We rent security equipment to owners of office parks. We need an outdoor patrol robot: a small driverless vehicle that carries a turning camera round paved grounds, day and night, and survives careless hirers.

1. Volume: 100 robots a year.
2. It drives itself on paving at 1.2 m/s or more. It climbs ramps of 1 in 8, crosses raised edges of 10 mm, and turns round in one sweep within 2.8 m.
3. It measures at most 1,000 mm long, 650 mm wide and 1,200 mm high, with the camera in any position.
4. It weighs at most 80 kg ready to run, because one person pushes it up a van's ramp.
5. The main camera looks over car bonnets from at least 850 mm. It turns without end, makes a full turn within 7 s, looks 80° up and 80° down, and keeps its picture in rain. Other cameras watch all round at the same time.
6. The camera's mounting carries 80 N of equipment.
7. People lean on it. On level ground it stays on its wheels under a sideways push of 100 N at 850 mm height.
8. It stops when its front or rear touches somebody, and has a stop button that a bystander can reach. With its power off it holds on a ramp of 1 in 8. Our staff can free it and push it away.
9. It patrols for 6.5 hours on a charge.
10. It charges by itself on our docks, at 10 A. Their sprung contacts press on its rear at 223 mm (negative) and 266 mm (positive) above the ground, each over a width of 80 mm, and reach up to 30 mm past the dock's face. The robot's contacts must never be live away from the dock.
11. It works in sun and rain to IP54, in air of 0 to 40 °C.
12. Scraped outer panels come off with hand tools, without opening the rest of the robot.

The designer's answer:

**What paving and hirers do to it**

1. **Load cases.** I size at the 80 kg limit, with 50 kg on the rear axle and 30 kg on the front. A front wheel then carries 147 N. For hard knocks I take three times that: 450 N upward and 450 N rearward together. A 1 in 8 ramp with 2% rolling drag needs 785 N × 0.144 = 113 N.

2. **Four 210 mm wheels, the rear pair driven and the front pair steered.** Skid steering is simpler, but turning on the spot needs 0.8 × 785 N × 0.225 m = 141 N m of scrub. That is about 34 N m a side. Swivel castors of 100 mm need a push of 0.75 times their load to climb a 10 mm edge. A 210 mm wheel needs 0.47 times, or 138 N for the front axle.

3. **One motor and a differential.** A 400 W, 3,000 rpm motor behind 23:1 turns the wheels at 130 rpm, which is 1.43 m/s. Each wheel gets 12 N m rated and 20 N m peak. The ramp takes 113 N × 0.105 m / 2 = 5.9 N m. Lifting the rear axle over a 10 mm edge takes 490 N × 45 mm = 22 N m, against 24 rated. Each 17 mm half shaft runs in two 6203 bearings. At three times the wheel's load the outer one takes 735 N × 43/12 = 2.6 kN, against a static rating of about 4.7 kN.

4. **A rigid rear axle on two trailing arms, and a swing arm for each front wheel.** Four rigidly mounted wheels would leave one in the air on uneven slabs. Here the front arms follow the ground while the rear axle steadies the body against rolling. Every wheel can rise 15 mm, the rear pair together. The arms are 10 mm S355 plate on bronze bushes and hollow 10 mm pins. The rearward knock gives 450 N × 185/88.5 = 940 N at each front bush. With the damper's reaction it is about 1.3 kN, which bends the pin to about 105 MPa.

5. **A central crank and two tie rods.** At full lock the wheels stand at 36° and 25°, and the front corner sweeps a circle of about 2.5 m. Turning both tyres at rest takes 2 × 0.8 × 147 N × 70/4 mm = 4.1 N m. The geared servo gives 12.

**Looking over cars without falling over**

6. **A low body with a mast.** The 11 kg battery sits in a well between the axles, 84 mm above the ground, and the rear track is 500 mm, 70 mm more than the front's. Tipping is worst for a light robot of 65 kg. The front springs give way first, so the rear axle's share of the weight must hold alone: 41 kg × 9.81 × 0.25 m = 101 N m, against 85 N m from the push. A rear track of 430 mm would hold only 86 N m. The mast column is 60 × 60 × 3 aluminium tube. The push stresses its foot to 59 N m / 12.4 cm³ = 4.8 MPa, and the cables run inside.

7. **The lidar on the deck, not on the mast.** Looking 15° down from 628 mm, it meets the ground at 2.3 m. From 900 mm that would be 3.4 m. The price is a shadow of about 25° behind the mast, which the rear ultrasonic sensors watch at short range.

8. **Worm drives for pan and tilt.** A belt drive would need a brake on each axis. A 40:1 worm holds by friction, and gives 2 N m. Two camera housings of about 1.4 kg each, 20 mm out of balance, need 0.55 N m. Pan runs on a slip ring at 60°/s. Tilt covers ±90°, with stop pins 3° beyond. Each motor bracket slides 1.5 mm in slots, so the worm is set without play. One housing holds the zoom camera with a wiper, the other a lamp. Four fixed cameras look out of the head below.

**Stopping at a touch**

9. **Pressure edges 25 mm deep at both ends, and a spring-applied brake.** An edge or the stop button opens the motor supply and drops the brake. The brake gives 1 N m × 23 / 0.105 m = 219 N. Within 1 m of anything the robot creeps at 0.15 m/s, which slows patrols among people. Down a 1 in 8 ramp it then rolls 5 mm in the 30 ms allowed for relay and brake, and from the 0.19 m/s it has gathered it stops in 1.4 J / 122 N = 11 mm. From 0.3 m/s the braking alone would take 30 mm there, more than the edge's depth. Both edges are 575 mm wide, so that the rear tyres don't stand out beside them.

**Rain, sun and scraped sides**

10. **Separate 3 mm ABS skins.** One large body shell would have to be replaced for every scrape. Each side panel is held from below by four M5 screws in 8 mm holes, and by one M4 screw through its sill. The outer M5 screws lie 312 mm from the middle, where 40 K of sun moves the panel 1.0 mm; the holes allow 1.5. Two more M5 screws hold the nose from below. It ends 3 mm above the front pressure edge and draws straight forward. Its ledge rises rearward and would come within 0.1 mm of the window's lower edge, so it is cut back by 24 mm in the middle and passes under the glass with about 1 mm to spare. Skins bed on foam tapes, and rubber lips close the tray. Fans draw filtered air in from below, and it leaves downward at the tail and behind the deck's front lip.

11. **Power.** A 25.6 V, 40 Ah battery holds 1,024 Wh. At an estimated 140 W, 6.5 hours use 910 Wh. Two nickel-plated brass strips meet the dock. Ideal diodes keep the battery off them. Most cables leave the tray through glands, and those to the sprung axle hang in a slack loop.

**Making 100 a year**

- Side, nose and tail panels and deck: vacuum formed ABS, which asks for draft, rounded edges and detail on one side only.
- Mast cover, head top, lenses and wheel covers: injection moulded, in thin walls.
- Mounting blocks, window pillars, hatch and head bottom: printed PA12, where shapes follow the curved skins.
- Frame: 25 × 25 × 2 steel tube and laser-cut plate, welded. Sleeves keep bolts from crushing the tubes, and bush seats are reamed after welding.
- Tray, walls and equipment plates: bent 2 mm aluminium with clinch nuts.
- Hubs, shafts and pins: turned. Camera housings: sawn from extruded profile and machined.
- Bought: wheels, drive unit, dampers, servo, battery, lidar, cameras and safety controller.

**Assembly and service**

1. Weld and coat the frame; fit arms, rear axle, dampers and bumpers.
2. Fit tray, mast column, battery and electronics, then the steering unit from below.
3. Screw the mounting blocks to the chassis and bond the side and nose panels to them in place, so that the chassis is the jig.
4. Fit wheels, lidar, glazing, deck and tail.
5. Lower the mast cover and head, then bolt on the camera, built on the bench.

In service the side panels give access to the boards, and the steering unit comes out downward after its tie rods are freed and two screws removed.

**Check against the brief**

1. Volume: not costed.
2. Speed: met, 1.43 m/s. Ramp: met, 5.9 of 12 N m. Turning: met, about 2.5 m. Edges of 10 mm: to be tested, as they need tyre grip of 0.47.
3. Size: met, 880 × 575 mm, and 1,053 mm high. At full lock the front tyres reach a width of about 572 mm, and the sun shields reach 1,085 mm as they tilt.
4. Mass: not shown yet. The budget is 65 kg, and adding up the pieces gives about 73. Cables, plugs and board components, still to be weighed, must fit in the other 7.
5. Camera: height met at 985 mm, a turn in 6 s, ±90°. The picture in rain and the all-round view are to be tested.
6. Mounting: met. Even 240 N in a knock puts 0.4 MPa on the column, and under 4 MPa on the 6 mm head plate where it overhangs the mast's flange.
7. Push: met. A rear wheel lifts at 41 kg × 9.81 × 0.25 m = 101 N m, and the push gives 85.
8. Stopping at a touch: to be tested. Down a 1 in 8 ramp the robot needs 5 + 11 = 16 mm of the edge's 25, if relay and brake act within 30 ms, which is still to be timed. The other 9 must cover the edge's travel before it switches and what can't be squeezed; if its data sheet shows more, it must be deeper. Stop button: within reach on the deck between lidar and mast, 570 mm up and under 300 mm in from either side, but drawn dark. It must be red on yellow, by ISO 13850. Holding on the ramp: met, 219 against 97 N. Pushing by hand: missed with a flat battery, otherwise to be tested; the release button needs battery power and must be held in. A cable from the brake's hand lever to a sprung handle, in that button's place behind the hatch, must free it without power and keep the drive off. Still to be worked out are the lever's pull and stroke, an anchor for the cable's sheath on the sprung axle, a way there in wide bends, and the handle's contact that stops the drive. The handle sits low, so one person must try holding it while pushing up a van's ramp.
9. Run time: to be tested. The sum leaves 11% for cold and ageing, so the battery's maker must state its capacity at 0 °C.
10. Dock: contacts met, docking by itself to be tested. The strips lie at both heights, with 90 mm clear between screw heads, 18 mm inside the rear bumper. Never live away from the dock: not shown, as one shorted diode would put the battery on them. A relay in series, closed only while the dock is recognised, must be added.
11. IP54: missed as drawn, as the air outlets, 4 to 8 mm wide, let in the 1 mm wire of IP5X. They need filters, and the cooling must be worked out with these. Rain and temperature: to be tested.
12. Panels: met for sides, nose and tail, which each come off alone. Missed for the deck, though its outline lies at least 10 mm inside theirs: it must be split at the mast, to come off with camera and head in place.

Weak spots I accept:
- Until it is split, the deck lifts only over the mast, so a battery change means removing tail panel, lidar cap and collar, camera and head.
- At full wheel travel the tyres clear their arches by only about 3 mm, by estimate.
- The rear tyres stand about 20 mm out of their arches, and throw water up the sides.
- The worms hold only while friction stays above about 0.08, so creep under vibration is to be tested.
- The control board only flashes the red warning lamps; held on in hot air they would reach their temperature limit.

**Open points**

The model below doesn't have this yet:
- Hand-freed brake: it holds up the model's release.
- Red and yellow stop button, relay for the strips, filters at the air outlets, split deck: so do these.

design.py (build123d, millimetres) builds the pieces and their assembly, and ends with product, the parts list, where each made piece names the folder of its shop programs. Its other words: bodies: what moves as one, the first standing still; joins: how the copies of a body hold; joints: a tree, each at 0 in the pose drawn; stops: copies that meet at the end of a range; loops: pins that close a linkage; couples: gears, screws, belts and cables; rolls: how it runs on the floor; springs: their two ends; cables: drawn only; order: each copy with the way it comes from, and how far; show: about six seconds of the product at work; along: threaded on before the wire is fixed; bends: pressed aside as the other moves; carries: the load of its use; yearly: how many are made in a year; spec: the ratings, loads, sizes and flows of such a product; drives: what moves each axis; tools: tool points with their payload. Part 1 of 5:

FILE: design.py
"""Outdoor security patrol robot. x to its right, y forward, z up; origin on the floor under the rear axle."""
import math
from contextlib import contextmanager
from functools import cache

from build123d import *


X, Y, Z = Vector(1, 0, 0), Vector(0, 1, 0), Vector(0, 0, 1)
SIDES = (-1, 1)  # left, right
ADD, CUT, KEEP = Mode.ADD, Mode.SUBTRACT, Mode.INTERSECT
CLEAR = {2: 2.4, 3: 3.4, 4: 4.5, 5: 5.5, 6: 6.6, 8: 9}  # clearance holes
PITCH = {3: 0.5, 4: 0.7, 5: 0.8, 6: 1, 8: 1.25, 12: 1.75}
CLINCH_HOLE = {4: 5.4, 5: 6.4, 6: 8.7}

# Axes
wheelbase, track, rear_track, tyre_d, tyre_w = 450, 430, 500, 210, 70
axle_z = tyre_d / 2
pan_y, tilt_z, tilt_range = -10, 985, 90
lidar_y = 340

# Skin: each face is a profile (distance, z, corner radius) swept on a large radius
wall, seam_x, seam_gap, draft = 3, 226, 0.5, 4
mid_y = wheelbase / 2
flank_r, flank = 3000, [(256, 80), (274, 252, 60), (265, 365, 500), (240, 500)]
nose_r, nose = 700, [(626, 80), (650.7, 235, 150), (645, 290, 150), (620, 380)]
tail_r, tail = 1000, [(177, 80), (189, 245, 300), (172, 350, 600), (142, 490)]
# The tail by rows: z, reach of its middle, reach of its shoulders' sweep, radius of the field, x of the ridge between them
tail_rows = [(90, 178, 178, 1000, 202), (130, 180.7, 180.7, 1000, 202), (170, 183.5, 183.5, 1000, 202), (210, 186.5, 186.5, 1020, 202), (250, 186.7, 186.7, 1300, 201), (290, 182.5, 181.7, 1700, 197),
             (330, 176.7, 175.2, 1900, 191), (370, 170, 167.7, 2000, 183), (410, 162.4, 159.1, 2000, 173), (450, 154.2, 150.6, 1700, 160), (490, 144.5, 142, 1000, 140)]
ridge_w, shoulder_r, shoulder_roll = 32, 12, 4  # the shoulders and the top roll inward, and are trimmed this far short of the roll's end
corner_r, edge_r, arch_z = 16, 8, 232
side_outline = [(-230, 378), (-21, 367, 30), (128, 455, 40), (180, 450, 100), (680, 326), (680, 116), (574, 116, 12), (544, arch_z, 20), (358, arch_z, 20),
                (322, 100, 14), (132, 100, 14), (92, arch_z, 20), (-92, arch_z, 20), (-118, 116, 12), (-230, 116)]
scoop_x, scoop_y, scoop_bevel = 261, (172, 286), 24
nose_top = [(260, 392), (194, 306, 12), (176, 306, 12), (148, 285, 14), (76, 281, 12), (58, 267, 12)]
skirt_z, nose_edge_y, sound_z = 104, 576, 242
nose_foot, nose_notch = 124, (120, 24)  # the nose ends above the bumper; half width and depth of the notch that lets its ledge pass under the window, with its corners on the ledge's flat
tail_recess, tail_recess_depth = [(-157, 80), (157, 80), (103, 139, 5), (-103, 139, 5)], 10
nose_recess, nose_recess_depth = [(-59, 80), (59, 80), (54, 134), (-54, 134)], 5
nose_field, nose_field_depth = [(-68, 80), (68, 80), (68, 254, 4), (-68, 254, 4)], 0.5
sonar_x, sonar_boss_d, sonar_hole = 162, 58, 30
sonar_front, sonar_rear = (641, 224), (-185.5, 262)  # y of the boss's face, z
rear_boss = [(21, 0, 14), (26, -1.5, 6), (36, -22)]  # radius and depth of the rear sonars' bosses
dome_r, dome_cross_r, dome_y, dome_z = 1600, 1200, 126, 546
deck_r, deck_mid, deck_side = 2800, 160, [(260, 340), (225, 560)]
deck_draw = 38  # the deck leaves its tool this far rearward of upright, which frees the overhang of its brow
deck_front, deck_rear = [(652, 420), (530, 560)], [(167, 330), (138, 465, 12), (156, 491, 20), (153, 620)]  # under its brow the deck runs on behind the tail panel
brow_r, brow_droop = 1050, 40  # the brow sweeps forward and down to the corners
deck_corner_r, deck_edge_r, cove_r = (26, 16), 12, 3  # the corners at the front and at the rear
deck_rest, rest_z = 6.1, 375  # off the robot, the deck stands on its nose and skirts: the slope of that plane, and its height over the rear axle
rest_at = lambda y, r=0: (y, rest_z + y * math.tan(math.radians(deck_rest)), r)
deck_rim = [(-230, 382), rest_at(-32, 14), rest_at(-18.5, 14), (164, 481, 30), (330, 473, 900), rest_at(572, 150), rest_at(700)]  # the underside of the lip round the deck
deck_trim = [(0, 704, 710), (213.5, 644, 23), (236, 452, 2200), (242, 217, 200), (253, 17, 60), (243, -84, 14), (213, -122)]  # the lip's edge in that plane, from the nose to the tail
deck_end, box_notch = 129, (82, -128, 80, 440)  # where the wall behind the tail panel is sawn off, along the draw; half length, y, width and height of its notch for the service box
kerb, kerb_h, mast_opening = 110, 4, 98  # the kerb inside the mast cover keeps the rain from the opening
brow_xs, brow_z, brow_y, brow_reach = (-146, 0, 146), 429, 570, (5, 24, 5)  # three screws under the brow hold the deck to the equipment plate
plug_y, plug_d = 516, 6
plateau, plateau_slope, hump_slope = [(-96, 60), (96, 60), (88, 436, 60), (-88, 436, 60)], 2.4, 42
plateau_z, seat_d, seat_z = 554, 150, 560
stop_y, stop_seat_d, stop_z = 94, 50, 548
tail_top, tail_corner, tail_waist = [(0, 488, 1000)], (202, 452, 20), 372  # the tail panel's arched top edge, its corners, and the z where it starts to narrow
notch_w, notch_z = 16, 122  # the bumper brackets pass through the tail
access_d = 9.5  # the panels' screws lie sunk behind these holes
tail_rest, tail_trim_top = 6, [(100, 469, 900), (-100, 469, 900)]  # the slope at which the tail panel lies for trimming, and the arch that is left under the deck's brow
hatch_w, hatch_z, hatch_gap = 170, (322, 416), 1.2
hatch_pin, hatch_open, hatch_stop_y = (-156, 388), 70, -167
magnet_gap = 0.5  # between the hatch's magnets, so that a fingertip opens it
strip_size, strip_zs, strip_screw_x, strip_y = (120, 16, 2), (223, 266), 49, -189.5
contact_sleeve = (4.3, 7, 12)  # bore, outside and length; each screw clamps its strip and the lead's lug on this, metal to metal
lug_y = strip_y + contact_sleeve[2]
light_size, light_z, light_turn = (130, 9), 272, 4.3
block_turns, nose_block_turn = (-6.1, -2.3, 2.3, 6.1), 9  # bonded blocks, by their angle along the panel
side_screw_x, nose_screw_y, block_hole = 214, 598, 8  # the wide holes let the panels grow with heat
sill_z, apron_screw = 116, (98, 137)
tail_screw, deck_screw, ear_seat, bond = (215, 356), (215, 423), 14, 0.08
tail_lamp_size, tail_lamp_y, tail_lamp_z = (88, 13), -144, 501
antenna_at, antenna_size = (180, -88), 50
window_r, window_foot, window_lean, window_top = 650, (630, 275), 8.5, 460  # above the window the cooling air leaves by a slot of 4 to 8 behind the brow
window_sill = [(207.5, 334.5), (191, 312, 6), (174, 311.5, 18), (146, 290, 9), (74.5, 285, 16), (56.5, 271, 8)]  # its lower edge, 3 over the nose panel's ledge
band_r, band_mid, band_foot, band_lean = 2400, 190, (238, 451), 14
band_top = [(104, 494), (300, 491), (548, 455)]  # behind the deck's lip
eye_z, eye_y, eye_d = 327, 641, 40  # nose camera
glass_t, lens_wall = 3, 2

# Body seals, all: width and free thickness of each foam tape, and of the rubber lips round the tray
skirt_tape, band_tape, window_tape, tail_tape = (10, 4.5), (10, 1.5), (10, 4.5), (10, 6)
skirt_way = [(243, 112), (250, -25, 300), (241.5, -130, 14), (seam_x + 0.5, -133)]  # the outer edge of the tape under each skirt
tray_lip, seal_press = (16, 2), 0.5

tube, tube_wall = 25, 2
rail_x, rail_y, rail_z = 140, (-150, 610), (223, 248)
rail_mid = sum(rail_y) / 2
rail_in, rail_out = rail_x - tube / 2, rail_x + tube / 2
plate_t = 4
bulkhead_ys = (420, 526)  # their rear faces
wall_bolt_ys, bumper_bolt_us = (-60, 130, 330, 520), (-40, -12)
bumper_z, bumper_h, bumper_back, bumper_straight, bumper_wing, bumper_sweep, edge_depth = 93, 28, 30, 150, 138, 9, 25
bumper_web = (25, 3)  # depth and thickness of the rib behind the bar
bumper_heel, bumper_lead = 85, (-30, 200)  # each bracket's heel bears up under a cross member, and so spares its bolts; a sonar's lead passes here

arm_t, eye_od, pin_d, pin_play = 10, 20, 10, 0.04
arm_bolt, king_bolt, bolt_play = 6, 8, 0.2  # each bolt clamps a hollow pin between two plates, and the bushes turn on the pin
swing_x, swing_z, swing_range = 30, 86, (-4.9, 4.6)
trail_y, trail_z, trail_range = 170, 95, (-5.1, 5.7)
trail_plate_z, trail_w = 75, 48
bush_od, bush_flange = 14, 1.5
end_play, washer_t, seat_grip = 0.5, {3: 0.5, 4: 0.8, 5: 2, 12: 2.5}, 0.02
sleeve_d = {6: 10, 8: 14}  # sleeves that keep a bolt from crushing a tube
fork_gap, fork_t, fork_w, fork_pin = 22, 3, 24, 16
damper_length, damper_y, rear_damper_y = 107, 470, 105
spring_od, spring_wire, spring_seats = 32, (4.5, 5), (28, 78)  # wire at the front and at the rear
front_stroke, rear_stroke = (4.6, 5.4), (5.6, 6.4)  # in and out; each damper shuts metal on metal when its wheel has risen 15, short of the arch
kingpin_x, kingpin_d, boss_od, boss_z = 170, 12, 26, (78, 132)
knuckle_t, knuckle_r, knuckle_w, knuckle_z, knuckle_back = 5, 6, 32, (71, 139.5), 25
steer_arm, crank_arm, crank_y, crank_range = (10, 59), (15, 56), 335, 31.5
crank_z, servo_z, servo_half = (96, 104, 118), 124, 39
crank_tail, crank_tip, lock_angle, lock_stop = (12, -14), (13, 10), 33, (15, 48, 6)  # the crank's flanks meet a stop at this angle
servo_flange_t, servo_bolt = 6, (25, 140)  # x and z of its two screws
rod_end_reach, ball_h = 36, 20
tie_length = kingpin_x - steer_arm[0] - crank_arm[0]

# Wheels and rear axle; stations along a wheel's axis count outward from its middle
rim_d, cover_screw_circle, cover_seat = 164, 128, 28
hub_d, hub_flange_d, hub_flange, hub_circle, hub_end = 50, 75, (-1, 7), 60, 10
axle_d, hub_bearings, stub_end = 17, (-17, -2), 29
case_x, motor_at = 30, (-64, 147)
tube_od, tube_end, tube_flat, tube_circle, cap_circle = 52, 225, (116, 164), 61, 46
rear_bearings, cap_t, arm_screw_xs = (201, 213), 9, (128, 152)
key_size, key_xs = (5, 14), (18.5, 247)

sheet_t, bend_r = 2, 2
tray_z = rail_z[1] + sheet_t
sill_x, apron_y = 246, rail_y[0]
well_y, well_x, well_z, well_screws = (118, 296), 105, 84, ((-60, 60), (106, 308))
battery_size = (200, 168, 222)
battery_foam, side_foam = (10, 7), (4, 3)  # free and squeezed, over the battery and beside it
web_x, top_z, top_screw_x, top_screw_ys = 152, 442, 168, (-55, 130, 330, 515)
ear_y, ear_x = -104, (100, 222)
top_plate_front, equipment_rear = 175, 296  # the front plate lifts off alone, over battery and boards
splash_screw = (205, -138)
pillar_screw, post_screw = (176, 546), (204, 150)
pillar_toe = [(195, 336), (210.5, 336), (224, 353.5), (224, 365), (195, 365)]
shelf_z, shelf_y, shelf_x, mount_xs, mount_ys = 264, (322, 545), 118, (-104, 104), (335, 510)
speaker_at, fan_at = (191, 160), (191, 290)
hood_size, hood_flange, filter_size = (64, 194, 30), 13, (56, 29)  # a hood under each fan and loudspeaker keeps the tyres' spray off; the air comes in from its sides, through a filter
board_size, board_holes, standoff_h = (110, 80), (102, 72), 8
board_x, power_y, control_y = -36, 385, 485
rear_grommet, servo_grommet, front_grommet = (0, -115), (103, 375), (-45, 568)
cable_slot, slot_y, column_hole_d = (80, 22), 421, 24
# Bought boxes: size, where they stand (x, y, z) and the distance of their two screws along y
boxes = {"Drive driver": ((60, 110, 35), (58, 385, shelf_z), 90), "Steering driver": ((60, 80, 28), (58, 490, shelf_z), 60),
         "Converter": ((50, 110, 30), (-96, -15, tray_z), 50), "Safety relay": ((45, 100, 70), (96, -15, tray_z), 50),
         "Amplifier": ((48, 42, 22), (-96, 72, tray_z), 28), "Contactor": ((44, 42, 58), (96, 72, tray_z), 28),
         "Computer": ((136, 104, 50), (0, 352, top_z), 80), "Network switch": ((90, 60, 25), (-60, 470, top_z), 40), "Router": ((90, 60, 25), (60, 470, top_z), 40)}

terminal_h, plug_h, lamp_pad, lamp_pad_pitch, edge_lead_x = 6, 7, 31, 4.2, 120
# Sockets, on each board about its middle
power_plugs = {"battery": (-36, -28), "pack": (-14, -28), "strips": (10, -28), "socket": (34, -28),
               "converter": (-37, 30), "relay": (-24, 30), "bus": (-6, 30), "motors": (8, 30), "sense": (32, 31)}
control_plugs = {"supply": (-38, -31), "computer": (-26, -31), "network": (-15, -32), "lidar": (-5, -32), "audio": (5, -32), "mast": (20, -32), "charge": (36, -32),
                 "front sonars": (-39, 32), "rear sonars": (-25, 32), "left lights": (-12, 32), "right lights": (0, 32), "tail lamp": (11, 32), "fans": (21, 32), "safety": (35, 32),
                 "can": (45, -14), "encoder": (43, 14)}

# Lidar
lidar_d, lidar_z, lidar_dowel_x = 110, (568, 590, 674), 44.45
cap_d, cap_z, cap_circle_d = 164, (666, 686), 60
collar_d, collar_thread = 140, 120
seal_t, seal_gap, collar_foam = 2, 1.6, (2.5, 1.8)  # flat seals on the deck, free and squeezed
collar_z = seat_z + collar_foam[1]
bridge_x, bridge_z, bridge_w, bridge_t, bridge_screws, pedestal_circle = 80, 540, 70, 3, ((-98, 98), (-22, 22)), 56

# Mast and head
mast_y, column, column_wall, mast_square, column_holes = -15, 60, 3, 100, (50, 220, 540)
foot_size, flange_size, flange_t, flange_screw = 124, 90, 8, 37
cover_foot, cover_top, cover_r, cover_wall = (73, -87, 54, 520), (58, -80, 44, 746), 12, 3.4  # half width, rear, front, z; the head's collar slides in its top
head_y, head_half, head_flat = -21, 113, 65
head_z, head_under, head_chamfer, head_draft, lamp_top = (748, 780, 848, 860), 30, 10, 1.2, 815
head_eye_z, head_window, mast_screw_z = 828, (30, 22), 738
head_plate_t, head_posts, standoff_length = 6, ((-57, 57), (-22, 22)), 90
flange_z = head_z[3] - wall - head_plate_t
lamp_board, lamp_board_holes, board_t = (84, 12), 76, 1.6
beacon_board, beacon_holes, beacon_pads = (36, 24), 30, (7, -8.5)
beacons = [(45, 92, 792), (0, 76, 766), (-45, 92, 792)]  # on each side, bearing, radius and z of the boards that face the lens's facets
lap_w, lap_t, microphone_z = 5, 1.2, -26

# Pan-tilt camera, about its pan axis
base_size, base_z, base_bolts, neck_size = (130, 114), (860, 878, 920), ((-52, 52), (-44, 44)), (112, 108)
box_size, box_z, box_wall, box_lid, box_screws = (120, 124), (924, 1053), 4, 5, ((-54, 54), (-56, 56))
pod_size, pod_x, pod_length, pod_cover, pod_screws = (96, 114), 114, 110, 8, ((-41, 41), (-50, 50))
lens_d, shield_t, shield_gap, shield_r, shield_length, shield_drop = 50, 1.5, 9, 14, 148, 22
shield_screw_y, shield_screw_z, box_corner, pod_corner = 30, 33, 10, 13
wiper_at, wiper_blade, wiper_sweep, wiper_press = (30, 38), (22, 75), 80, 0.4  # it parks hanging down beside the window
shaft_d, gear_module, wheel_teeth, worm_d, gear_face, backlash = 20, 1, 40, 12, 8, 0.04
gear_centres = (gear_module * wheel_teeth + worm_d) / 2
lead_angle = math.degrees(math.atan(gear_module / worm_d))
pan_gear_z, tilt_gear_x, gear_hub, gear_hub_d, gear_set = 954, -25, 25, 30, 13
pan_bearings, spindle_z, spindle_circle, pan_hub_circle = (889, 922), (876, 884, 965), 34, 60
pan_seal, tilt_seal, axle_seal, lip_press = (75, 90, 8), (24, 32, 4), (24, 35, 7), 0.2  # shaft, seat and width of the lip seals
well_d, drain_x, base_ring = 82, 36, (48, 2.5)
tilt_bearing_x, tilt_cap_circle, pod_hub_circle, tilt_end, pod_set_x, shaft_hole = 52, 47, 41, 84, 76, 20
stop_pin_r, stop_pin_angle = 34, 100  # a pin on each camera housing meets one of two on the pan housing 3 degrees past the tilt range
stepper_face, stepper_length, stepper_plate, worm_drop, bracket_t, worm_set = 21, 34, 4, 25, 6, 14.5
bracket_screws, mesh_slot = ((-12, 12), (16,)), 1.5  # each worm drive slides this far in its slots, and is clamped where its worm runs without play
thrust_bearing, retainer_t, retainer_screws = (-25, -20), 2, ((-5, 5), -11)  # along the worm
home_size, home_holes, home_gap, home_magnet = (8, 22, 9), 15, 1.5, (4, 2)  # a Hall switch on each bracket sees a magnet in the wheel's hub, at the middle of the range
pt_board, pt_board_holes, pt_board_x, pt_board_gap = (54, 96), (47, 89), 26, 8
pt_plugs = {"pan": (9, 42), "tilt": (-9, -42), "ring": (-9, 42), "home": (9, -42), "pods": (-12, 32), "wiper": (8, 32)}
module_screw_ys = (-20, 20)


# ---------------------------------------------------------------- features

def facing(at, way, x=None):
    """The plane through a point whose normal is way."""
    way = Vector(way)
    return Plane(at, x_dir=x or (Y if abs(way.normalized().X) > 0.9 else X - way.normalized() * way.normalized().X), z_dir=way)


def across(x):
    return Plane.YZ.offset(x)  # sketch in (y, z), normal +x


def athwart(y):
    return Plane.XZ.offset(-y)  # sketch in (x, z), normal -y


def level(z):
    return Plane.XY.offset(z)


def outline(points, grow=0):
    """A face through points (u, v) or (u, v, corner radius), grown all round."""
    corners = [Vector(p[0], p[1]) for p in points]
    turn = math.copysign(1, sum(a.cross(b).Z for a, b in zip(corners, corners[1:] + corners[:1])))
    runs = []
    for a, b, c, p in zip(corners[-1:] + corners, corners, corners[1:] + corners[:1], points):
        u, v = (b - a).normalized(), (c - b).normalized()
        b = b + (u + v).cross(Z) * (turn * grow / (1 + u.dot(v)))
        if len(p) > 2 and p[2]:
            r = p[2] + grow * turn * math.copysign(1, u.cross(v).Z)
            half = math.acos(u.dot(v)) / 2
            runs.append((b - u * r * math.tan(half), b + (v - u).normalized() * r * (1 / math.cos(half) - 1), b + v * r * math.tan(half)))
        else:
            runs.append((b,))
    edges = []
    for run, following in zip(runs, runs[1:] + runs[:1]):
        if len(run) == 3:
            edges.append(Edge.make_three_point_arc(*run))
        if (following[0] - run[-1]).length > 1e-6:
            edges.append(Edge.make_line(run[-1], following[0]))
    return Face(Wire(edges))


def rectangle(u0, u1, v0, v1, r=0):
    return [(u0, v0, r), (u1, v0, r), (u1, v1, r), (u0, v1, r)]


def both_sides(half):
    """An outline from its half at positive u."""
    return list(half) + [(-p[0], *p[1:]) for p in reversed(half)]


def prism(plane, points, depth, mode=ADD, grow=0):
    extrude(plane * outline(points, grow), amount=depth, dir=plane.z_dir, mode=mode)


def tapered(plane, points, depth, grow, widen, mode=ADD):
    """A prism that is wider by widen at its far end."""
    loft([plane * outline(points, grow), plane.offset(depth) * outline(points, grow + widen)], ruled=True, mode=mode)


def block(x0, x1, y0, y1, z0, z1, mode=ADD, r=0):
    prism(level(min(z0, z1)), rectangle(x0, x1, y0, y1, r), abs(z1 - z0), mode)


def rods(points, way, d, length, mode=ADD):
    """Cylinders that start at the points and run along way."""
    with Locations(*[facing(p, way).location for p in points]):
        Cylinder(d / 2, length, align=(Align.CENTER, Align.CENTER, Align.MIN), mode=mode)


def holes(points, way, d, depth):
    rods(points, way, d, depth, CUT)


def turned(profile, mode=ADD, at=Plane.XY, grow=0):
    """A profile (radius, z) revolved about the plane's normal."""
    revolve(at.location * (Plane.XZ * outline(profile, grow)), Axis(at.origin, at.z_dir), mode=mode)


def ring(bore, d, z0, z1, mode=ADD, at=Plane.XY):
    turned(rectangle(bore / 2, d / 2, z0, z1), mode, at)


def circle_of(d, count, z=0, start=0):
    return [(d / 2 * math.cos(a), d / 2 * math.sin(a), z) for a in (math.radians(start + 360 * k / count) for k in range(count))]


def grid(xs, ys, z=0):
    return [(x, y, z) for x in xs for y in ys]


def tan(degrees):
    return math.tan(math.radians(degrees))


def left(part):
    with BuildPart() as p:
        add(mirror(part, Plane.YZ, mode=Mode.PRIVATE))
    return p.part


# ---------------------------------------------------------------- skin

@cache
def swept(profile, radius, way, inset, middle=0):
    """All that lies behind a face of the skin: its profile swept about a far upright axis."""
    way, reach = Vector(way), max(p[0] for p in profile)
    centre = way * (reach - radius) + Y * middle
    half = math.degrees(math.asin((520 if way.X else 330) / radius))
    back = reach - (330 if way.X else 560)
    section = outline([*profile, (back, profile[-1][1]), (back, profile[0][1])], -inset)
    upright = Axis(centre, Z)
    with BuildPart() as p:
        revolve((Plane(Y * middle, x_dir=way, z_dir=way.cross(Z)) * section).rotate(upright, -half), upright, 2 * half)
    return p.part


def flank_body(inset):
    return swept(tuple(flank), flank_r, (1, 0, 0), inset, mid_y)


def nose_body(inset):
    return swept(tuple(nose), nose_r, (0, 1, 0), inset)


def tail_body(inset):
    return swept(tuple(tail), tail_r, (0, -1, 0), inset)


def closed_by(end, far):
    """What lies beyond the nose or the tail, to be cut away."""
    with BuildPart() as p:
        block(-285, 285, *far, 90, 485)
        add(end, mode=CUT)
    return p.part


@cache
def side_form(inset):
    """The right side panel as a solid: outside at inset 0, its tool at inset wall."""
    top, base = 280, seam_x - 14
    with BuildPart() as p:
        tapered(across(top), side_outline, base - top, -inset - 1, (top - base) * tan(draft))
        add(flank_body(inset), mode=KEEP)
        add(closed_by(tail_body(inset), (-260, -60)), mode=CUT)
        with BuildPart(mode=CUT):
            block(200, 290, 520, 720, 90, 378)
            add(nose_body(inset), mode=CUT)
        skin = lambda f: f.geom_type != GeomType.PLANE and f.geom_type != GeomType.BSPLINE
        flanks = [f for f in p.faces() if f.normal_at().X > 0.9]
        ends = [f for f in p.faces() if abs(f.normal_at().Y) > 0.8 and not -140 < f.center().Y < 580 and skin(f)]
        fillet(shared(flanks, ends), corner_r - inset)
        flange = [f for f in p.faces() if 0.03 < f.normal_at().X < 0.12]
        fillet(shared(flange, [f for f in p.faces() if f.normal_at().X > 0.12]), edge_r - inset)
        y0, y1 = scoop_y
        run = 30 / tan(scoop_bevel)
        prism(level(115), [(scoop_x, y0), (scoop_x + 30, y0 - run), (scoop_x + 30, y1 + run), (scoop_x, y1)], 300, CUT, inset)
    return p.part


def shared(faces, others):
    theirs = [e for f in others for e in f.edges()]
    return [e for f in faces for e in f.edges() if any(e.is_same(t) for t in theirs)]


def bevelled(plane, points, depth, inset, slope=45):
    """A prism with bevelled sides, as a piece of its own, for fields and recesses."""
    with BuildPart() as p:
        tapered(plane, points, depth, inset / math.cos(math.radians(slope)), abs(depth) * tan(slope))
    return p.part


def sonar_bosses(y, z, inset):
    for s in SIDES:
        r = sonar_boss_d / 2 - 3
        turned([(0, -inset), (r - inset * 0.77, -inset, 6 - inset), (r + 6 - inset * 0.97, -24), (0, -24)], at=facing((s * sonar_x, y, z), Y * math.copysign(1, y)))


def nose_form(inset):
    top, base = 660, 556
    with BuildPart() as p:
        tapered(athwart(top), both_sides([(260, 90), *nose_top]), top - base, -inset - 2, (top - base) * tan(draft))
        add(nose_body(inset), mode=KEEP)
        ledge = [f for f in p.faces() if 0.03 < f.normal_at().Y < 0.12 and f.normal_at().Z > 0.3]
        fillet(shared(ledge, [f for f in p.faces() if f.normal_at().Y > 0.7]), edge_r - inset)
        with BuildPart(mode=CUT):
            add(bevelled(athwart(622), nose_field, -32, inset / 4, 10))
            add(nose_body(inset + nose_field_depth), mode=CUT)
        with BuildPart(mode=CUT):
            add(bevelled(athwart(612), nose_recess, -48, inset, 50))
            add(nose_body(inset + nose_recess_depth), mode=CUT)
        sonar_bosses(*sonar_front, inset)
    return p.part


def tail_reach(x, row):
    """How far behind the axle the tail's skin lies: the field, which blends over the ridge into the shoulder."""
    _, middle, shoulder, radius, ridge = row
    blend = (1 + math.sin(math.pi * min(max((abs(x) - ridge) / ridge_w, -0.5), 0.5))) / 2
    return (middle - x * x / radius / 2) * (1 - blend) + (shoulder - tail_r + math.sqrt(tail_r ** 2 - x * x)) * blend


@cache
def tail_skin(inset):
    """All that lies ahead of the tail's skin."""
    sections = []
    for k, row in enumerate(tail_rows):
        z, ridge, below, above = row[0], row[4], tail_rows[max(k - 1, 0)], tail_rows[min(k + 1, len(tail_rows) - 1)]

        def point(x):
            slopes = tail_reach(x + 0.5, row) - tail_reach(x - 0.5, row), (tail_reach(x, above) - tail_reach(x, below)) / (above[0] - below[0])
            return Vector(x, inset * math.hypot(1, *slopes) - tail_reach(x, row), z)
        half = [ridge - ridge_w / 2, ridge + ridge_w / 2, 260]
        xs = [-x for x in half[::-1]] + half
        skin = [Edge.make_spline([point(a + (b - a) * n / 6) for n in range(7)], [(point(x + 0.1) - point(x - 0.1)).normalized() for x in (a, b)]) for a, b in zip(xs, xs[1:])]
        sections.append(Face(Wire([*skin, *Wire.make_polygon([point(260), (260, -60, z), (-260, -60, z), point(-260)], close=False).edges()])))
    with BuildPart(mode=Mode.PRIVATE) as p:
        loft(sections)
    return p.part


def tail_edge(x, foot, top):
    """The tail panel's outline, with its sides at x."""
    slope = (tail_corner[1] - tail_waist) / (seam_x - seam_gap - tail_corner[0])
    half = [(x, foot), (x, tail_corner[1] - slope * (x - tail_corner[0]), 60), tail_corner]
    return [*half, *top, *both_sides(half)[3:]]


@cache
def tail_form(inset):
    """The tail panel as a solid: outside at inset 0, its tool at inset wall."""
    with BuildPart() as p:
        tapered(athwart(-195), tail_edge(240, 96, tail_top), -90, shoulder_roll - inset - 60 * tan(draft), 90 * tan(draft))
        add(tail_skin(inset), mode=KEEP)
        rim = [f for f in p.faces() if abs(f.normal_at().Y) < 0.2 and f.normal_at().Z > -0.5]
        fillet(shared(rim, [f for f in p.faces() if f.normal_at().Y < -0.5]), shoulder_r - inset)
        with BuildPart(mode=CUT):
            add(bevelled(athwart(-150), tail_recess, 45, inset, 48))
            add(tail_body(inset + tail_recess_depth), mode=CUT)
        for s in SIDES:
            turned([(-inset, 0), *rear_boss, (-inset, rear_boss[-1][1])], at=facing((s * sonar_x, *sonar_rear), -Y), grow=-inset)
    return p.part


def dome_at(x, y):
    return dome_z - dome_r + math.sqrt((dome_r - dome_cross_r + math.sqrt(dome_cross_r ** 2 - x * x)) ** 2 - (y - dome_y) ** 2)


def on_dome(x, y):
    return facing((x, y, dome_at(x, y)), (dome_at(x - 0.5, y) - dome_at(x + 0.5, y), dome_at(x, y - 0.5) - dome_at(x, y + 0.5), 1))


@cache
def dome(inset):
    """All that lies under the deck's crown: an arc across, swept on a larger one along."""
    r, half = dome_cross_r - inset, 290
    edge_z, along = dome_z - dome_cross_r + math.sqrt(r * r - half * half), Axis((0, dome_y, dome_z - dome_r), -X)
    with BuildPart(mode=Mode.PRIVATE) as p:
        with BuildSketch(athwart(dome_y), mode=Mode.PRIVATE) as section:
            with BuildLine():
                ThreePointArc((-half, edge_z), (0, dome_z - inset), (half, edge_z))
                Polyline((half, edge_z), (half, 300), (-half, 300), (-half, edge_z))
            make_face()
        revolve(section.sketch.rotate(along, -16), along, 40)
    return p.part


def deck_flank(inset):
    return swept(tuple(deck_side), deck_r, (1, 0, 0), inset, deck_mid)


@cache
def deck_back(inset):
    """All that lies ahead of the brow, its sloping underside and the recessed wall below."""
    (reach, z, _), sag = deck_rear[2], Y.rotate(Axis.X, -brow_droop)
    axis, half = Axis(Vector(0, -reach, z) + sag * brow_r, X.cross(sag)), math.degrees(math.asin(400 / brow_r))
    section = outline([*deck_rear, (-20, deck_rear[-1][1]), (-20, deck_rear[0][1])], -inset)
    with BuildPart(mode=Mode.PRIVATE) as p:
        revolve((Plane((0, 0, 0), x_dir=-Y, z_dir=-X) * section).rotate(axis, -half), axis, 2 * half)
    return p.part


@cache
def deck_body(inset):
    """The deck's dome, flanks, nose and brow, rounded into each other."""
    with BuildPart(mode=Mode.PRIVATE) as p:
        block(-264, 264, -200, 680, 366, 552)
        for s in SIDES:
            with BuildPart(mode=CUT):
                block(s * 150, s * 270, -210, 685, 345, 555)
                add(deck_flank(inset) if s > 0 else left(deck_flank(inset)), mode=CUT)
        with BuildPart(mode=CUT):
            block(-270, 270, 470, 700, 425, 555)
            add(swept(tuple(deck_front), nose_r, (0, 1, 0), inset), mode=CUT)
        block(-270, 270, 300, 700, 340, 430, CUT)
        with BuildPart(mode=CUT):
            block(-270, 270, -210, -60, 360, 555)
            add(deck_back(inset), mode=CUT)
        for way, r in zip((1, -1), deck_corner_r):
            flanks = [f for f in p.faces() if abs(f.normal_at().X) > 0.9]
            fillet(shared(flanks, [f for f in p.faces() if f.geom_type != GeomType.PLANE and way * f.normal_at().Y > 0.7]), r - inset)
        add(dome(inset), mode=KEEP)
        fillet(max((f for f in p.faces() if f.normal_at().Z > 0.9), key=lambda f: f.area).edges(), deck_edge_r - inset)
    return p.part


@cache
def deck_form(inset):
    """The deck as a solid, on the run-off that its lip is trimmed from: outside at inset 0, its tool at inset wall."""
    with BuildPart() as p:
        prism(across(-280 - inset), [*deck_rim, (deck_rim[-1][0], 336 - 2 * inset), (deck_rim[0][0], 336 - 2 * inset)], 560 + 2 * inset, grow=wall - inset)
        add(deck_body(inset))
        run_off = [f for f in p.faces() if f.normal_at().Z > 0.5 and max(abs(v.X) for v in f.vertices()) > 279]
        fillet(shared(run_off, [f for f in p.faces() if max(abs(v.X) for v in f.vertices()) < 279]), cove_r + inset)
        top = Plane((0, lidar_y, plateau_z), x_dir=X, z_dir=(0, -tan(plateau_slope), 1))
        rows = [(x, y - lidar_y, *r) for x, y, *r in plateau]
        sink = inset * tan(hump_slope / 2)
        with BuildPart() as hump:
            tapered(top.offset(-inset), rows, -70, -sink, 70 / tan(hump_slope))
            fillet(hump.faces().sort_by(Axis.Z)[-1].edges(), 24 - inset)
            block(-200, 200, 50, 540, 480, 570, KEEP)
        with BuildPart() as rim:
            tapered(on_dome(0, mast_y).offset(kerb_h - inset), rectangle(-kerb / 2, kerb / 2, -kerb / 2, kerb / 2, 12), -16, -sink, 16 / tan(hump_slope))
            fillet(rim.faces().sort_by(Axis.Z)[-1].edges(), 6 - inset)
        for y, d, z in ((lidar_y, seat_d, seat_z), (stop_y, stop_seat_d, stop_z)):
            turned([(-inset, 0), (d / 2, 0, 8), (d / 2 + 14, -8), (d / 2 + 31, -24), (-inset, -24)], at=Plane((0, y, z)), grow=-inset)
    return p.part


# ---------------------------------------------------------------- panels, decks and glazing

def tapped(points, way, size, depth):
    """Blind tapped holes: the thread, and the tap drill three pitches deeper."""
    holes(points, way, size, depth)
    holes(points, way, size - PITCH[size], depth + 3 * PITCH[size])


def sunk(points, way, size, depth):
    """Countersunk clearance holes for ISO 10642 heads."""
    holes(points, way, CLEAR[size], depth)
    for point in points:
        turned([(0, 0), (1.12 * size, 0), (0, 1.12 * size)], CUT, facing(point, way))


def turn_about(centre, degrees):
    """A turn about an upright axis."""
    return Pos(centre) * Rot(0, 0, degrees) * Pos(-Vector(centre))


def along_flank(degrees, side=1):
    """Moves a piece from the middle of the right flank along it, and to either side."""
    return turn_about((0, mid_y, 0), 90 - 90 * side) * turn_about((max(p[0] for p in flank) - flank_r, mid_y, 0), degrees)


def along_nose(degrees):
    return turn_about((0, max(p[0] for p in nose) - nose_r, 0), degrees)


def slot_outline(u, v, length, width, r=3.5):
    return rectangle(u - length / 2, u + length / 2, v - width / 2, v + width / 2, min(width / 2 - 0.5, r))


def light_cutout():
    y = (along_flank(light_turn) * Pos(272, mid_y, 0)).position.Y
    return slot_outline(y, light_z, light_size[0] + 1.5, light_size[1] + 1, 4.5)


@cache
def make_side_panel_right():
    with BuildPart() as p:
        add(side_form(0))
        block(seam_x, 290, -250, 700, 80, 480, KEEP)
        add(side_form(wall), mode=CUT)
        prism(across(255), light_cutout(), 30, CUT)
        holes([(252, mid_y, sill_z)], X, access_d, 20)
    return p.part


def make_side_panel_left():
    return left(make_side_panel_right())


def notches():
    x = rail_in - plate_t / 2
    return [[(s * x - notch_w / 2, 90), (s * x + notch_w / 2, 90), (s * x + notch_w / 2, notch_z, 4), (s * x - notch_w / 2, notch_z, 4)] for s in SIDES]


def make_nose_panel():
    """Its rear edge lies on y = 0."""
    with BuildPart() as p:
        add(Pos(0, -nose_edge_y) * nose_form(0))
        block(seam_gap - seam_x, seam_x - seam_gap, 0, 120, nose_foot, 400, KEEP)
        add(Pos(0, -nose_edge_y) * nose_form(wall), mode=CUT)
        half, depth = nose_notch
        block(-half, half, -20, depth, 255, 300, CUT, 8)
        holes([(s * sonar_x, 85, sonar_front[1]) for s in SIDES], -Y, sonar_hole + 0.5, 40)
        holes([(0, 85, sound_z)], -Y, 6, 25)  # the intercom's sound hole
    return p.part.fix()


def tail_outline():
    """The edge that the panel is trimmed to, square to the board that it lies on."""
    return (athwart(-90) * outline(tail_edge(seam_x - seam_gap, 80, tail_trim_top))).rotate(Axis((0, -135, tail_corner[1]), X), -tail_rest)


def hatch_outline():
    return rectangle(-hatch_w / 2, hatch_w / 2, *hatch_z, 8)


def tail_cutouts():
    return [hatch_outline(), *[slot_outline(0, z, strip_size[0] + 4, strip_size[1] + 4) for z in strip_zs]]


def tail_holes():
    return [(s * x, z, d) for s in SIDES for x, z, d in ((sonar_x, sonar_rear[1], sonar_hole + 0.5), (*tail_screw, access_d), (*apron_screw, access_d))]


def make_tail_panel():
    with BuildPart() as p:
        add(tail_form(0))
        add(tail_form(wall), mode=CUT)
        extrude(tail_outline(), 130, -Y.rotate(Axis.X, -tail_rest), mode=KEEP)
        block(-250, 250, -200, -100, 70, skirt_z, CUT)
        for cutout in (*tail_cutouts(), *notches()):
            prism(athwart(-110), cutout, 100, CUT)
        for x, z, d in tail_holes():
            holes([(x, -110, z)], -Y, d, 100)
    return p.part.fix()


def leaning(degrees):
    """The plane whose normal leans so far rearward of upright."""
    return Plane((0, 0, 0), x_dir=X, z_dir=Z.rotate(Axis.X, degrees))


def deck_outline():
    return both_sides(deck_trim)[:-1]


def at_rest(x, y, z):
    """A point of the deck, as the deck stands on its lip."""
    return Vector(x, y, z).rotate(Axis.X, -deck_rest)


def deck_holes():
    """Centre and size of the holes for the lidar's pedestal, the stop button, the plug and the antennas' leads."""
    on_crown = [(0, plug_y, plug_d + 1.5), *[(s * (antenna_at[0] - 16), antenna_at[1], 5) for s in SIDES]]
    spots = [(0, lidar_y, seat_z, collar_thread + 3), (0, stop_y, stop_z, 23), *[(x, y, dome_at(x, y), d) for x, y, d in on_crown]]
    return [(at_rest(x, y, z - wall / 2), d) for x, y, z, d in spots]


def mast_cutout():
    half, y = mast_opening / 2, at_rest(0, mast_y, dome_at(0, mast_y)).Y
    return rectangle(-half, half, y - half, y + half, 8)


def tail_lamp_slot():
    """Its centre, the length between the centres of its round ends, and its width."""
    return at_rest(0, wall / 2 - deck_rear[2][0], tail_lamp_z), tail_lamp_size[0] - tail_lamp_size[1], tail_lamp_size[1] + 1


def make_deck():
    """One shell from the nose window to the tail, with its skirts."""
    rest, (lamp, *slot), (half, y, width, top) = leaning(deck_rest), tail_lamp_slot(), box_notch
    with BuildPart() as p:
        add(deck_form(0))
        add(deck_form(wall), mode=CUT)
        prism(rest.offset(360), deck_outline(), 220, KEEP)
        prism(leaning(deck_draw).offset(300), rectangle(-270, 270, 60, deck_end), 200, CUT)
        for centre, d in deck_holes():
            holes([rest.from_local_coords(centre - Z * 15)], rest.z_dir, d, 30)
        prism(rest.offset(520), mast_cutout(), 50, CUT)
        with BuildSketch(rest.offset(top)):
            with Locations((0, y)):
                SlotCenterToCenter(2 * half, width)
        extrude(amount=-50, mode=CUT)
        with BuildSketch(facing(rest.from_local_coords(lamp), rest.y_dir)):
            SlotCenterToCenter(*slot)
        extrude(amount=8, both=True, mode=CUT)
        holes([(s * deck_screw[0], ear_y, deck_screw[1]) for s in SIDES], -Y, access_d, 30)
    return p.part


def brow_block(k):
    """Bonded under the deck; it stands on the equipment plate, and is screwed to its lip."""
    x, front = brow_xs[k], brow_y + brow_reach[k]
    with BuildPart() as p:
        prism(across(x - 12), [(brow_y - 18, top_z), (brow_y, top_z), (brow_y, brow_z - 7), (front, brow_z - 7), (front, 500), (brow_y - 18, 500)], 24)
        add(dome(wall + 0.05), mode=KEEP)
        holes([(x, brow_y, brow_z)], Y, 5.5, brow_reach[k])
    return p.part


def make_brow_block_middle():
    return brow_block(1)


def make_brow_block_right():
    return brow_block(2)


def make_brow_block_left():
    return brow_block(0)


def boss(point, way, d, length, mode=ADD):
    """A round boss or cored hole that is d across at the point and widens by one degree along way."""
    turned([(0, 0), (d / 2, 0), (d / 2 + length * tan(1), length), (0, length)], mode, facing(point, way))


def glazing_axis(which):
    """The axis of the cylinder that the nose window or the right band is bent to, and its radius."""
    out, foot, lean, r = (Y, Vector(0, *window_foot), window_lean, window_r) if which == "window" else (X, Vector(band_foot[0], band_mid, band_foot[1]), band_lean, band_r)
    normal = (out + Z * tan(lean)).normalized()
    return Plane(foot - normal * r, x_dir=-normal, z_dir=(Z - out * tan(lean))), r


@cache
def glazing_body(which, inset):
    axis, r = glazing_axis(which)
    with BuildPart() as p:
        with Locations(axis):
            Cylinder(r - inset, 900)
    return p.part


def glazing_outline(which, grow=0):
    if which == "window":
        return athwart(680) * outline(both_sides([(184.5, window_top), *window_sill]), grow), -Y * 160
    return across(180) * outline([*band_top, (548, 362.5), (180, 453.6), (128, 458.6), (104, 450)], grow), X * 120


def glazing(which):
    face, way = glazing_outline(which)
    patch = (glazing_body(which, 0).faces().filter_by(GeomType.CYLINDER)[0] & Solid.extrude(face, way)).faces()[0]
    with BuildPart() as p:
        thicken(patch, amount=-glass_t)
        if which == "window":
            axis = Plane(glazing_axis(which)[0].origin, z_dir=-glazing_axis(which)[0].x_dir)
            holes([axis.origin + axis.z_dir * (window_r - 10) + glazing_axis(which)[0].z_dir * (eye_z - window_foot[1])], axis.z_dir, eye_d + 14, 20)
            for x in brow_xs:
                point, normal = max(glazing_body(which, glass_t / 2).find_intersection_points(Axis((x, brow_y, brow_z), Y)), key=lambda hit: hit[0].Y)
                holes([point - normal * 5], normal, access_d + 1, 10)
    return p.part


def make_nose_window():
    return glazing("window")


@cache
def make_side_band_right():
    return glazing("band")


def make_side_band_left():
    return left(make_side_band_right())


def rebate(which):
    """The room that a pane takes in a pillar, with its bond line."""
    with BuildPart(mode=CUT) as p:
        face, way = glazing_outline(which, 1)
        extrude(face, amount=way.length, dir=way.normalized())
        add(glazing_body(which, glass_t + 0.05), mode=CUT)
    return p.part


@cache
def make_pillar_right():
    """Rounds the corner between window and band, and carries both."""
    def corner(inset, radius):
        with BuildPart() as c:
            block(165, 260, 530, 620, 300, 455)
            for which in ("window", "band"):
                add(glazing_body(which, inset), mode=KEEP)
            panes = c.faces().filter_by(GeomType.CYLINDER)
            fillet(shared(panes[:1], panes[1:]), radius)
        return c.part
    x, y = pillar_screw
    with BuildPart() as p:
        add(corner(0, 16))
        with BuildPart(mode=CUT):
            add(corner(7, 9))
            block(160, 262, 520, 625, top_z, top_z + 5, CUT)
        for which in ("window", "band"):
            add(rebate(which), mode=CUT)
        with BuildPart(mode=CUT):  # its foot follows the side panel, and a toe fills the notch of the nose panel
            prism(across(150), [(520, 290), (630, 290), (630, 344), (520, 371.5)], 120)
            prism(athwart(625), pillar_toe, 59, CUT)
        holes([(x, y, top_z)], Z, CLEAR[4], 10)
    return p.part


def make_pillar_left():
    return left(make_pillar_right())


@cache
def make_band_post_right():
    x, y = post_screw
    with BuildPart() as p:
        prism(athwart(y + 15), [(x - 9, top_z), (x + 18, top_z), (x + 18, 464), (250, 464), (250, 482), (x + 12, 482), (x + 12, top_z + 5), (x - 9, top_z + 5)], 30)
        add(glazing_body("band", glass_t + 0.05), mode=KEEP)
        holes([(x, y, top_z)], Z, CLEAR[4], 10)
    return p.part


def make_band_post_left():
    return left(make_band_post_right())


def side_ledge(thickness):
    """A layer on the ledge along the top of the right side panel."""
    top, base = 280, seam_x - 14
    for grow, mode in ((thickness, ADD), (0, CUT)):
        tapered(across(top), side_outline, base - top, grow - 1, (top - base) * tan(draft), mode)


@cache
def make_skirt_seal_right():
    inner = [(x - skirt_tape[0], y + skirt_tape[0] * (k > 1), *[v - skirt_tape[0] for v in r]) for k, (x, y, *r) in enumerate(skirt_way)]
    with BuildPart() as p:
        side_ledge(skirt_tape[1])
        prism(level(340), [*skirt_way, (skirt_way[-1][0], inner[-1][1]), *inner[-2::-1]], 140, KEEP)
    return p.part


def make_skirt_seal_left():
    return left(make_skirt_seal_right())


@cache
def make_band_seal_right():
    with BuildPart() as p:
        side_ledge(band_tape[1])
        block(seam_x + 0.5, 260, skirt_way[0][1] + 0.5, band_top[-1][0] - 2, 340, 480, KEEP)
        add(glazing_body("band", (glass_t - band_tape[0]) / 2), mode=KEEP)
        add(glazing_body("band", (glass_t + band_tape[0]) / 2), mode=CUT)
    return p.part


def make_band_seal_left():
    return left(make_band_seal_right())


def make_window_seal():
    top, base = 660, 556
    with BuildPart() as p:
        for grow, mode in ((window_tape[1], ADD), (0, CUT)):
            tapered(athwart(top), both_sides([(260, 90), *nose_top]), top - base, grow - 2, (top - base) * tan(draft), mode)
        block(3 - window_sill[0][0], window_sill[0][0] - 3, nose_edge_y, top, 260, 340, KEEP)
        add(glazing_body("window", (glass_t - window_tape[0]) / 2), mode=KEEP)
        add(glazing_body("window", (glass_t + window_tape[0]) / 2), mode=CUT)
    return p.part


def make_tail_seal():
    """On the deck's recessed wall; the tail panel's rolled edge beds in it, and squeezes it to this shape."""
    edge = tail_edge(seam_x - seam_gap, 300, tail_trim_top)
    with BuildPart() as p:
        prism(athwart(-100), edge, 60, grow=2)
        prism(athwart(-100), edge, 60, CUT, 1 - tail_tape[0])
        block(-240, 240, -170, -90, 280, tail_waist + 14, CUT)
        add(deck_back(-tail_tape[1]), mode=KEEP)
        add(deck_back(0), mode=CUT)
        add(Pos(0, -seal_press) * tail_form(wall), mode=KEEP)
    return p.part


def lip_under_tray(room):
    """A strip that reaches from under the tray a little into the wall round a room."""
    width, t = tray_lip
    edge = section(room, level(rail_z[1] - t / 2), mode=Mode.PRIVATE)
    for reach, mode in ((seal_press, ADD), (seal_press - width, CUT)):
        extrude(offset(edge, reach, mode=Mode.PRIVATE), amount=t / 2, both=True, mode=mode)

@cache
def make_tray_seal():
    with BuildPart() as p:
        lip_under_tray(side_form(wall))
        block(seam_x + 2, 290, -200, 700, 240, 260, KEEP)
        block(seam_x, sill_x, mid_y - 25.5, mid_y + 25.5, 240, 260, CUT)  # for the tray's tab
    return p.part


def make_nose_seal():
    with BuildPart() as p:
        lip_under_tray(nose_body(wall))
        block(-seam_x - 2, seam_x + 2, 500, 700, 240, 260, KEEP)
    return p.part


def make_camera_pod():
    with BuildPart() as p:
        with BuildSketch(athwart(612)):
            with Locations((0, eye_z - 6)):
                Ellipse(47, 47)
        with BuildSketch(athwart(eye_y)):
            with Locations((0, eye_z)):
                Circle(29)
        loft()
        add(glazing_body("window", -0.05), mode=CUT)
        holes([(0, eye_y, eye_z)], -Y, eye_d + 0.4, 40)
        holes([(0, eye_y - 6, eye_z)], -Y, eye_d + 12, 40)
    return p.part


def make_side_block():  # bonded inside a side panel, screwed from under the tray
    with BuildPart() as p:
        prism(athwart(mid_y + 15), [(side_screw_x - 9, tray_z), (280, tray_z), (280, tray_z + 34), (262, tray_z + 34), (258, tray_z + 6), (side_screw_x - 9, tray_z + 6)], 30)
        add(flank_body(wall + 0.05), mode=KEEP)
        rods([(side_screw_x, mid_y, tray_z)], Z, 13, 9)
        holes([(side_screw_x, mid_y, tray_z)], Z, 5.85, 9)
    return p.part


def make_sill_block():
    with BuildPart() as p:
        block(sill_x, 270, mid_y - 18, mid_y + 18, sill_z - 6, sill_z + 14)
        add(flank_body(wall + 0.13), mode=KEEP)
        holes([(sill_x, mid_y, sill_z)], X, CLEAR[4], 30)
        holes([(sill_x + 5, mid_y, sill_z)], X, 8.2, 30)
    return p.part


def make_nose_block():  # bonded inside the nose panel, screwed from under the tray
    with BuildPart() as p:
        prism(across(-14), [(nose_screw_y - 9, tray_z), (660, tray_z), (660, tray_z + 20), (636, tray_z + 20), (628, tray_z + 7), (nose_screw_y - 9, tray_z + 7)], 28)
        add(nose_body(wall + 0.05), mode=KEEP)
        rods([(0, nose_screw_y, tray_z)], Z, 13, 9)
        holes([(0, nose_screw_y, tray_z)], Z, 5.85, 9)
    return p.part


def tail_block(x, z, y, skin, half, seat=5):
    """Bonded behind a skin; its screw bears on a seat this far from the sheet at y."""
    with BuildPart() as p:
        prism(athwart(y), rectangle(x - half, x + half, z - 12, z + 12, 3), 60)
        add(skin, mode=KEEP)
        holes([(x, y, z)], -Y, CLEAR[4], 60)
        holes([(x, y - seat, z)], -Y, 8.6, 60)
    return p.part


@cache
def make_deck_block_right():
    return tail_block(*deck_screw, ear_y, deck_body(wall + bond), 9, ear_seat)


def make_deck_block_left():
    return left(make_deck_block_right())


def make_tail_block_right():
    return tail_block(*tail_screw, ear_y, tail_skin(wall + 2 * bond), 9, ear_seat)


def make_tail_block_left():
    return left(make_tail_block_right())


def make_apron_block_right():
    return tail_block(*apron_screw, apron_y, tail_body(wall + tail_recess_depth + 0.05), 12)


def make_apron_block_left():
    return left(make_apron_block_right())


def make_contact_carrier():
    """Insulates the charging strips; its lands stand through the tail panel."""
    with BuildPart() as p:
        prism(athwart(-176), rectangle(-70, 70, strip_zs[0] - 16, strip_zs[1] + 14, 5), 20)
        add(tail_skin(wall + bond), mode=KEEP)
        for z in strip_zs:
            prism(athwart(-177), slot_outline(0, z, strip_size[0] + 4, strip_size[1] + 4), -strip_y - 177, grow=-0.5)
            prism(athwart(lug_y), slot_outline(0, z, *strip_size[:2]), -5, CUT)
        holes([(s * strip_screw_x, -170, z) for s in SIDES for z in strip_zs], -Y, contact_sleeve[1] + 0.3, 30)
    return p.part


def make_charging_strip():
    length, width, t = strip_size
    with BuildPart() as p:
        block(-length / 2, length / 2, -width / 2, width / 2, 0, t, r=3)
        holes(grid((-strip_screw_x, strip_screw_x), [0]), Z, CLEAR[4], t)
    return p.part


@cache
def make_hatch():
    """Pushed in at its top, it tips open about two pins."""
    y, z = hatch_pin
    with BuildPart() as p:
        prism(athwart(-145), hatch_outline(), 50, grow=-hatch_gap)
        add(tail_skin(0), mode=KEEP)
        with BuildPart(mode=CUT):
            add(tail_skin(wall))
            for s in SIDES:
                prism(across(s * 79 - 4), [(y + 4, z - 4, 3), (y + 4, z + 4, 3), (y - 20, z + 4), (y - 20, z - 12)], 8, CUT)
            rods([(0, hatch_stop_y, hatch_z[0] + 12)], -Y, 12, 20, CUT)
        holes([(-90, y, z)], X, 3.3, 180)
        holes([(0, hatch_stop_y, hatch_z[0] + 12)], -Y, 6.1, 3)
    return p.part


def service_fittings():
    """x, z and panel hole of what lies behind the hatch."""
    return {"Main switch": (-60, 352, 22), "Reset button": (-30, 352, 16), "Charging socket": (0, 358, 20), "Release button": (30, 352, 16), "Network socket": (60, 352, 20)}


def make_service_box():
    y, z = hatch_pin
    back = -122
    with BuildPart() as p:
        prism(athwart(back), hatch_outline(), 80, grow=4)
        with BuildPart():
            prism(athwart(-140), hatch_outline(), 60, grow=11)
            add(tail_skin(wall + 3), mode=CUT)
        add(tail_skin(wall + bond), mode=KEEP)
        prism(athwart(back - 2.5), hatch_outline(), 80, CUT, 1)
        block(-9, 9, hatch_stop_y, back - 1, hatch_z[0] - 2, hatch_z[0] + 5)
        block(-9, 9, hatch_stop_y, hatch_stop_y + 7, hatch_z[0] - 2, hatch_z[0] + 19)  # the shut hatch bears on this post
        holes([(0, hatch_stop_y, hatch_z[0] + 12)], Y, 6.1, 3 + magnet_gap)
        opened = Pos(0, y, z) * Rot(-hatch_open, 0, 0) * Pos(0, -y, -z)
        with BuildPart():  # the open hatch bears on these ledges
            for s in SIDES:
                block(s * 64, s * 87, y + 10.5, y + 24.5, z - 2, z + 16)
            with BuildPart(mode=CUT):
                block(-95, 95, -220, -100, z - 30, z + 60)
                add(opened * tail_skin(wall), mode=CUT)
        holes([(-100, y, z)], X, 3.1, 200)
        for x, height, d in service_fittings().values():
            holes([(x, back, height)], -Y, d + 0.3, 3)
    return p.part


def light_frame():
    return Location((259, mid_y, light_z))


def tail_lamp_frame():
    return Plane((0, tail_lamp_y, tail_lamp_z), x_dir=-Y, z_dir=Z).location


def lens_form(which, inset):
    """A lens as a solid, along x from its board's face: a nose that stands through the panel, on a flange that is bonded behind it."""
    size, place, skin, front, radius = {"side": (light_size, light_frame(), flank_body, 14, flank_r),
                                        "tail": (tail_lamp_size, tail_lamp_frame(), deck_body, 13.6, tail_r)}[which]
    with BuildPart(mode=Mode.PRIVATE) as p:
        tapered(across(-2), slot_outline(0, 0, *size, 6), 22, 0.25 - inset, -0.5)
        rods([(front - radius, 0, -20)], Z, 2 * (radius - inset), 40, KEEP)
        with BuildPart():
            prism(across(-2), slot_outline(0, 0, size[0] + 10, size[1] + 9), 22, grow=1 if inset else 0)
            add(place.inverse() * skin(wall + bond + inset), mode=KEEP)
    return p.part


def lens(which, half):
    with BuildPart() as p:
        add(lens_form(which, 0))
        with BuildPart(mode=CUT):
            add(lens_form(which, lens_wall))
            for s in SIDES:
                tapered(across(0), rectangle(s * lamp_board_holes / 2 - 2.3, s * lamp_board_holes / 2 + 2.3, -half, half), 18, 0, 0.2, CUT)
        holes([(0, s * lamp_board_holes / 2, 0) for s in SIDES], X, 1.7, 7)
    return p.part


def make_light_lens():
    return lens("side", light_size[1] / 2 - 1)


def make_tail_lens():
    return lens("tail", tail_lamp_size[1] / 2 - 1)


# ---------------------------------------------------------------- mast cover and head

def mast_form(inset):
    with BuildPart(mode=Mode.PRIVATE) as p:
        loft([level(z) * outline(rectangle(-x, x, rear, front, cover_r), -inset) for x, rear, front, z in (cover_foot, cover_top)], ruled=True)
    return p.part


def mast_field(s, depth):
    """The room of the sunk field on a side of the mast, from its floor outward."""
    lean = (cover_foot[0] - cover_top[0]) / (cover_top[3] - cover_foot[3])
    side = Plane((s * cover_foot[0], 0, cover_foot[3]), x_dir=Y, z_dir=Vector(1, 0, s * lean))
    with BuildPart(mode=Mode.PRIVATE) as p:
        tapered(side.offset(-s * 1.3), [(-66, 44, 6), (33, 44, 6), (26, 216, 6), (-61, 216, 6)], s * depth, 0, 1.5 * depth)
    return p.part


def mast_slot():
    """The room of the slot for the cover's screw, from inside outward."""
    with BuildPart(mode=Mode.PRIVATE) as p:
        with BuildSketch(athwart(cover_top[1] + 10)):
            with Locations((0, mast_screw_z)):
                SlotCenterToCenter(4, CLEAR[3], rotation=90)
        extrude(amount=15)
        add(mast_form(cover_wall), mode=CUT)
    return p.part


def make_mast_cover():
    with BuildPart() as p:
        add(mast_form(0))
        add(mast_form(cover_wall), mode=CUT)
        for s in SIDES:
            add(mast_field(s, 3), mode=CUT)
        add(dome(-0.05), mode=CUT)
        add(mast_slot(), mode=CUT)
    return p.part


def octagon():
    return both_sides([(head_flat, head_y - head_half), (head_half, head_y - head_flat), (head_half, head_y + head_flat), (head_flat, head_y + head_half)])


@cache
def head_form(inset):
    low, waist, shoulder, top = head_z
    rows = [(low + inset, head_under + inset * 0.43), (waist, inset * 1.2), (shoulder - inset * 0.36, inset + head_draft + inset / 15), (top - inset, head_chamfer + inset * 0.47)]
    with BuildPart() as p:
        loft([level(z) * outline(octagon(), -by) for z, by in rows], ruled=True)
    return p.part


def lamp_zone(side, grow):
    """Where a warning lamp's lens takes the place of the head's wall."""
    low, waist = head_z[0] + wall + 0.1, head_z[1]
    with BuildPart() as p:
        band = [(head_y - 125, low), (head_y + 125, low), (head_y + 125, lamp_top), (head_y + head_flat, lamp_top), (head_y + head_flat, waist + 6),
                (head_y - head_flat, waist + 6), (head_y - head_flat, lamp_top), (head_y - 125, lamp_top)]
        tapered(across(side * (head_flat - grow)), band, side * 60, grow, -60 * tan(3))
    return p.part


def head_faces():
    """Frames on the head's four flats, at the cameras' height: z outward, y up."""
    return [Plane(Vector(0, head_y, head_eye_z) + way * head_half, x_dir=Z.cross(way), z_dir=way) for way in (Y, X, -Y, -X)]


def head_openings(face, reach):
    """On one flat: the window's seat with the lens's hole, and the microphone's field with its port; the front one's field is round."""
    w, h = head_window
    with BuildPart(mode=Mode.PRIVATE) as p:
        prism(face.offset(-2.4), rectangle(-w / 2, w / 2, -h / 2, h / 2, 2), 2.4 + reach)
        if face.z_dir.Y > 0.9:
            rods([face.from_local_coords((0, microphone_z, -1.4))], face.z_dir, 26, 1.4 + reach)
        else:
            prism(face.offset(-1.4), rectangle(-15, 15, microphone_z - 10, microphone_z + 9, 2), 1.4 + reach)
        rods([face.from_local_coords((0, 0, -4.6))], face.z_dir, 17, 4)
        rods([face.from_local_coords((0, microphone_z, -4.6))], face.z_dir, 4, 4)
    return p.part


def make_head_top():
    with BuildPart() as p:
        add(head_form(0))
        with BuildPart(mode=CUT) as room:
            add(head_form(wall))
            fillet(room.faces().sort_by(Axis.Z)[-1].edges(), wall)
        block(-130, 130, -150, 110, 700, head_z[1], CUT)
        for s in SIDES:
            add(lamp_zone(s, 0.3), mode=CUT)
        for face in head_faces():
            add(head_openings(face, 1), mode=CUT)
            for foot in (face.from_local_coords((s * 21, 17, -24)) for s in SIDES):
                boss(foot, Z, 6.2, 13)
                boss(foot + Z * 10, -Z, 2.1, 10, CUT)
        holes(grid(base_bolts[0], [pan_y + y for y in base_bolts[1]], head_z[3]), -Z, CLEAR[6], wall)
        holes([(0, pan_y, head_z[3])], -Z, 24, wall)
    return p.part


def head_feet(z):
    return grid(head_posts[0], [pan_y + y for y in head_posts[1]], z)


def spigot(inset):
    """The head's collar in the mast cover as a solid; inset wall gives the room in it."""
    x, rear, front, _ = cover_top
    with BuildPart(mode=Mode.PRIVATE) as p:
        tapered(level(head_z[0] + wall), rectangle(-x, x, rear, front, cover_r), -19, -cover_wall - 0.3 - inset, 0.35 if inset else -0.35)
    return p.part
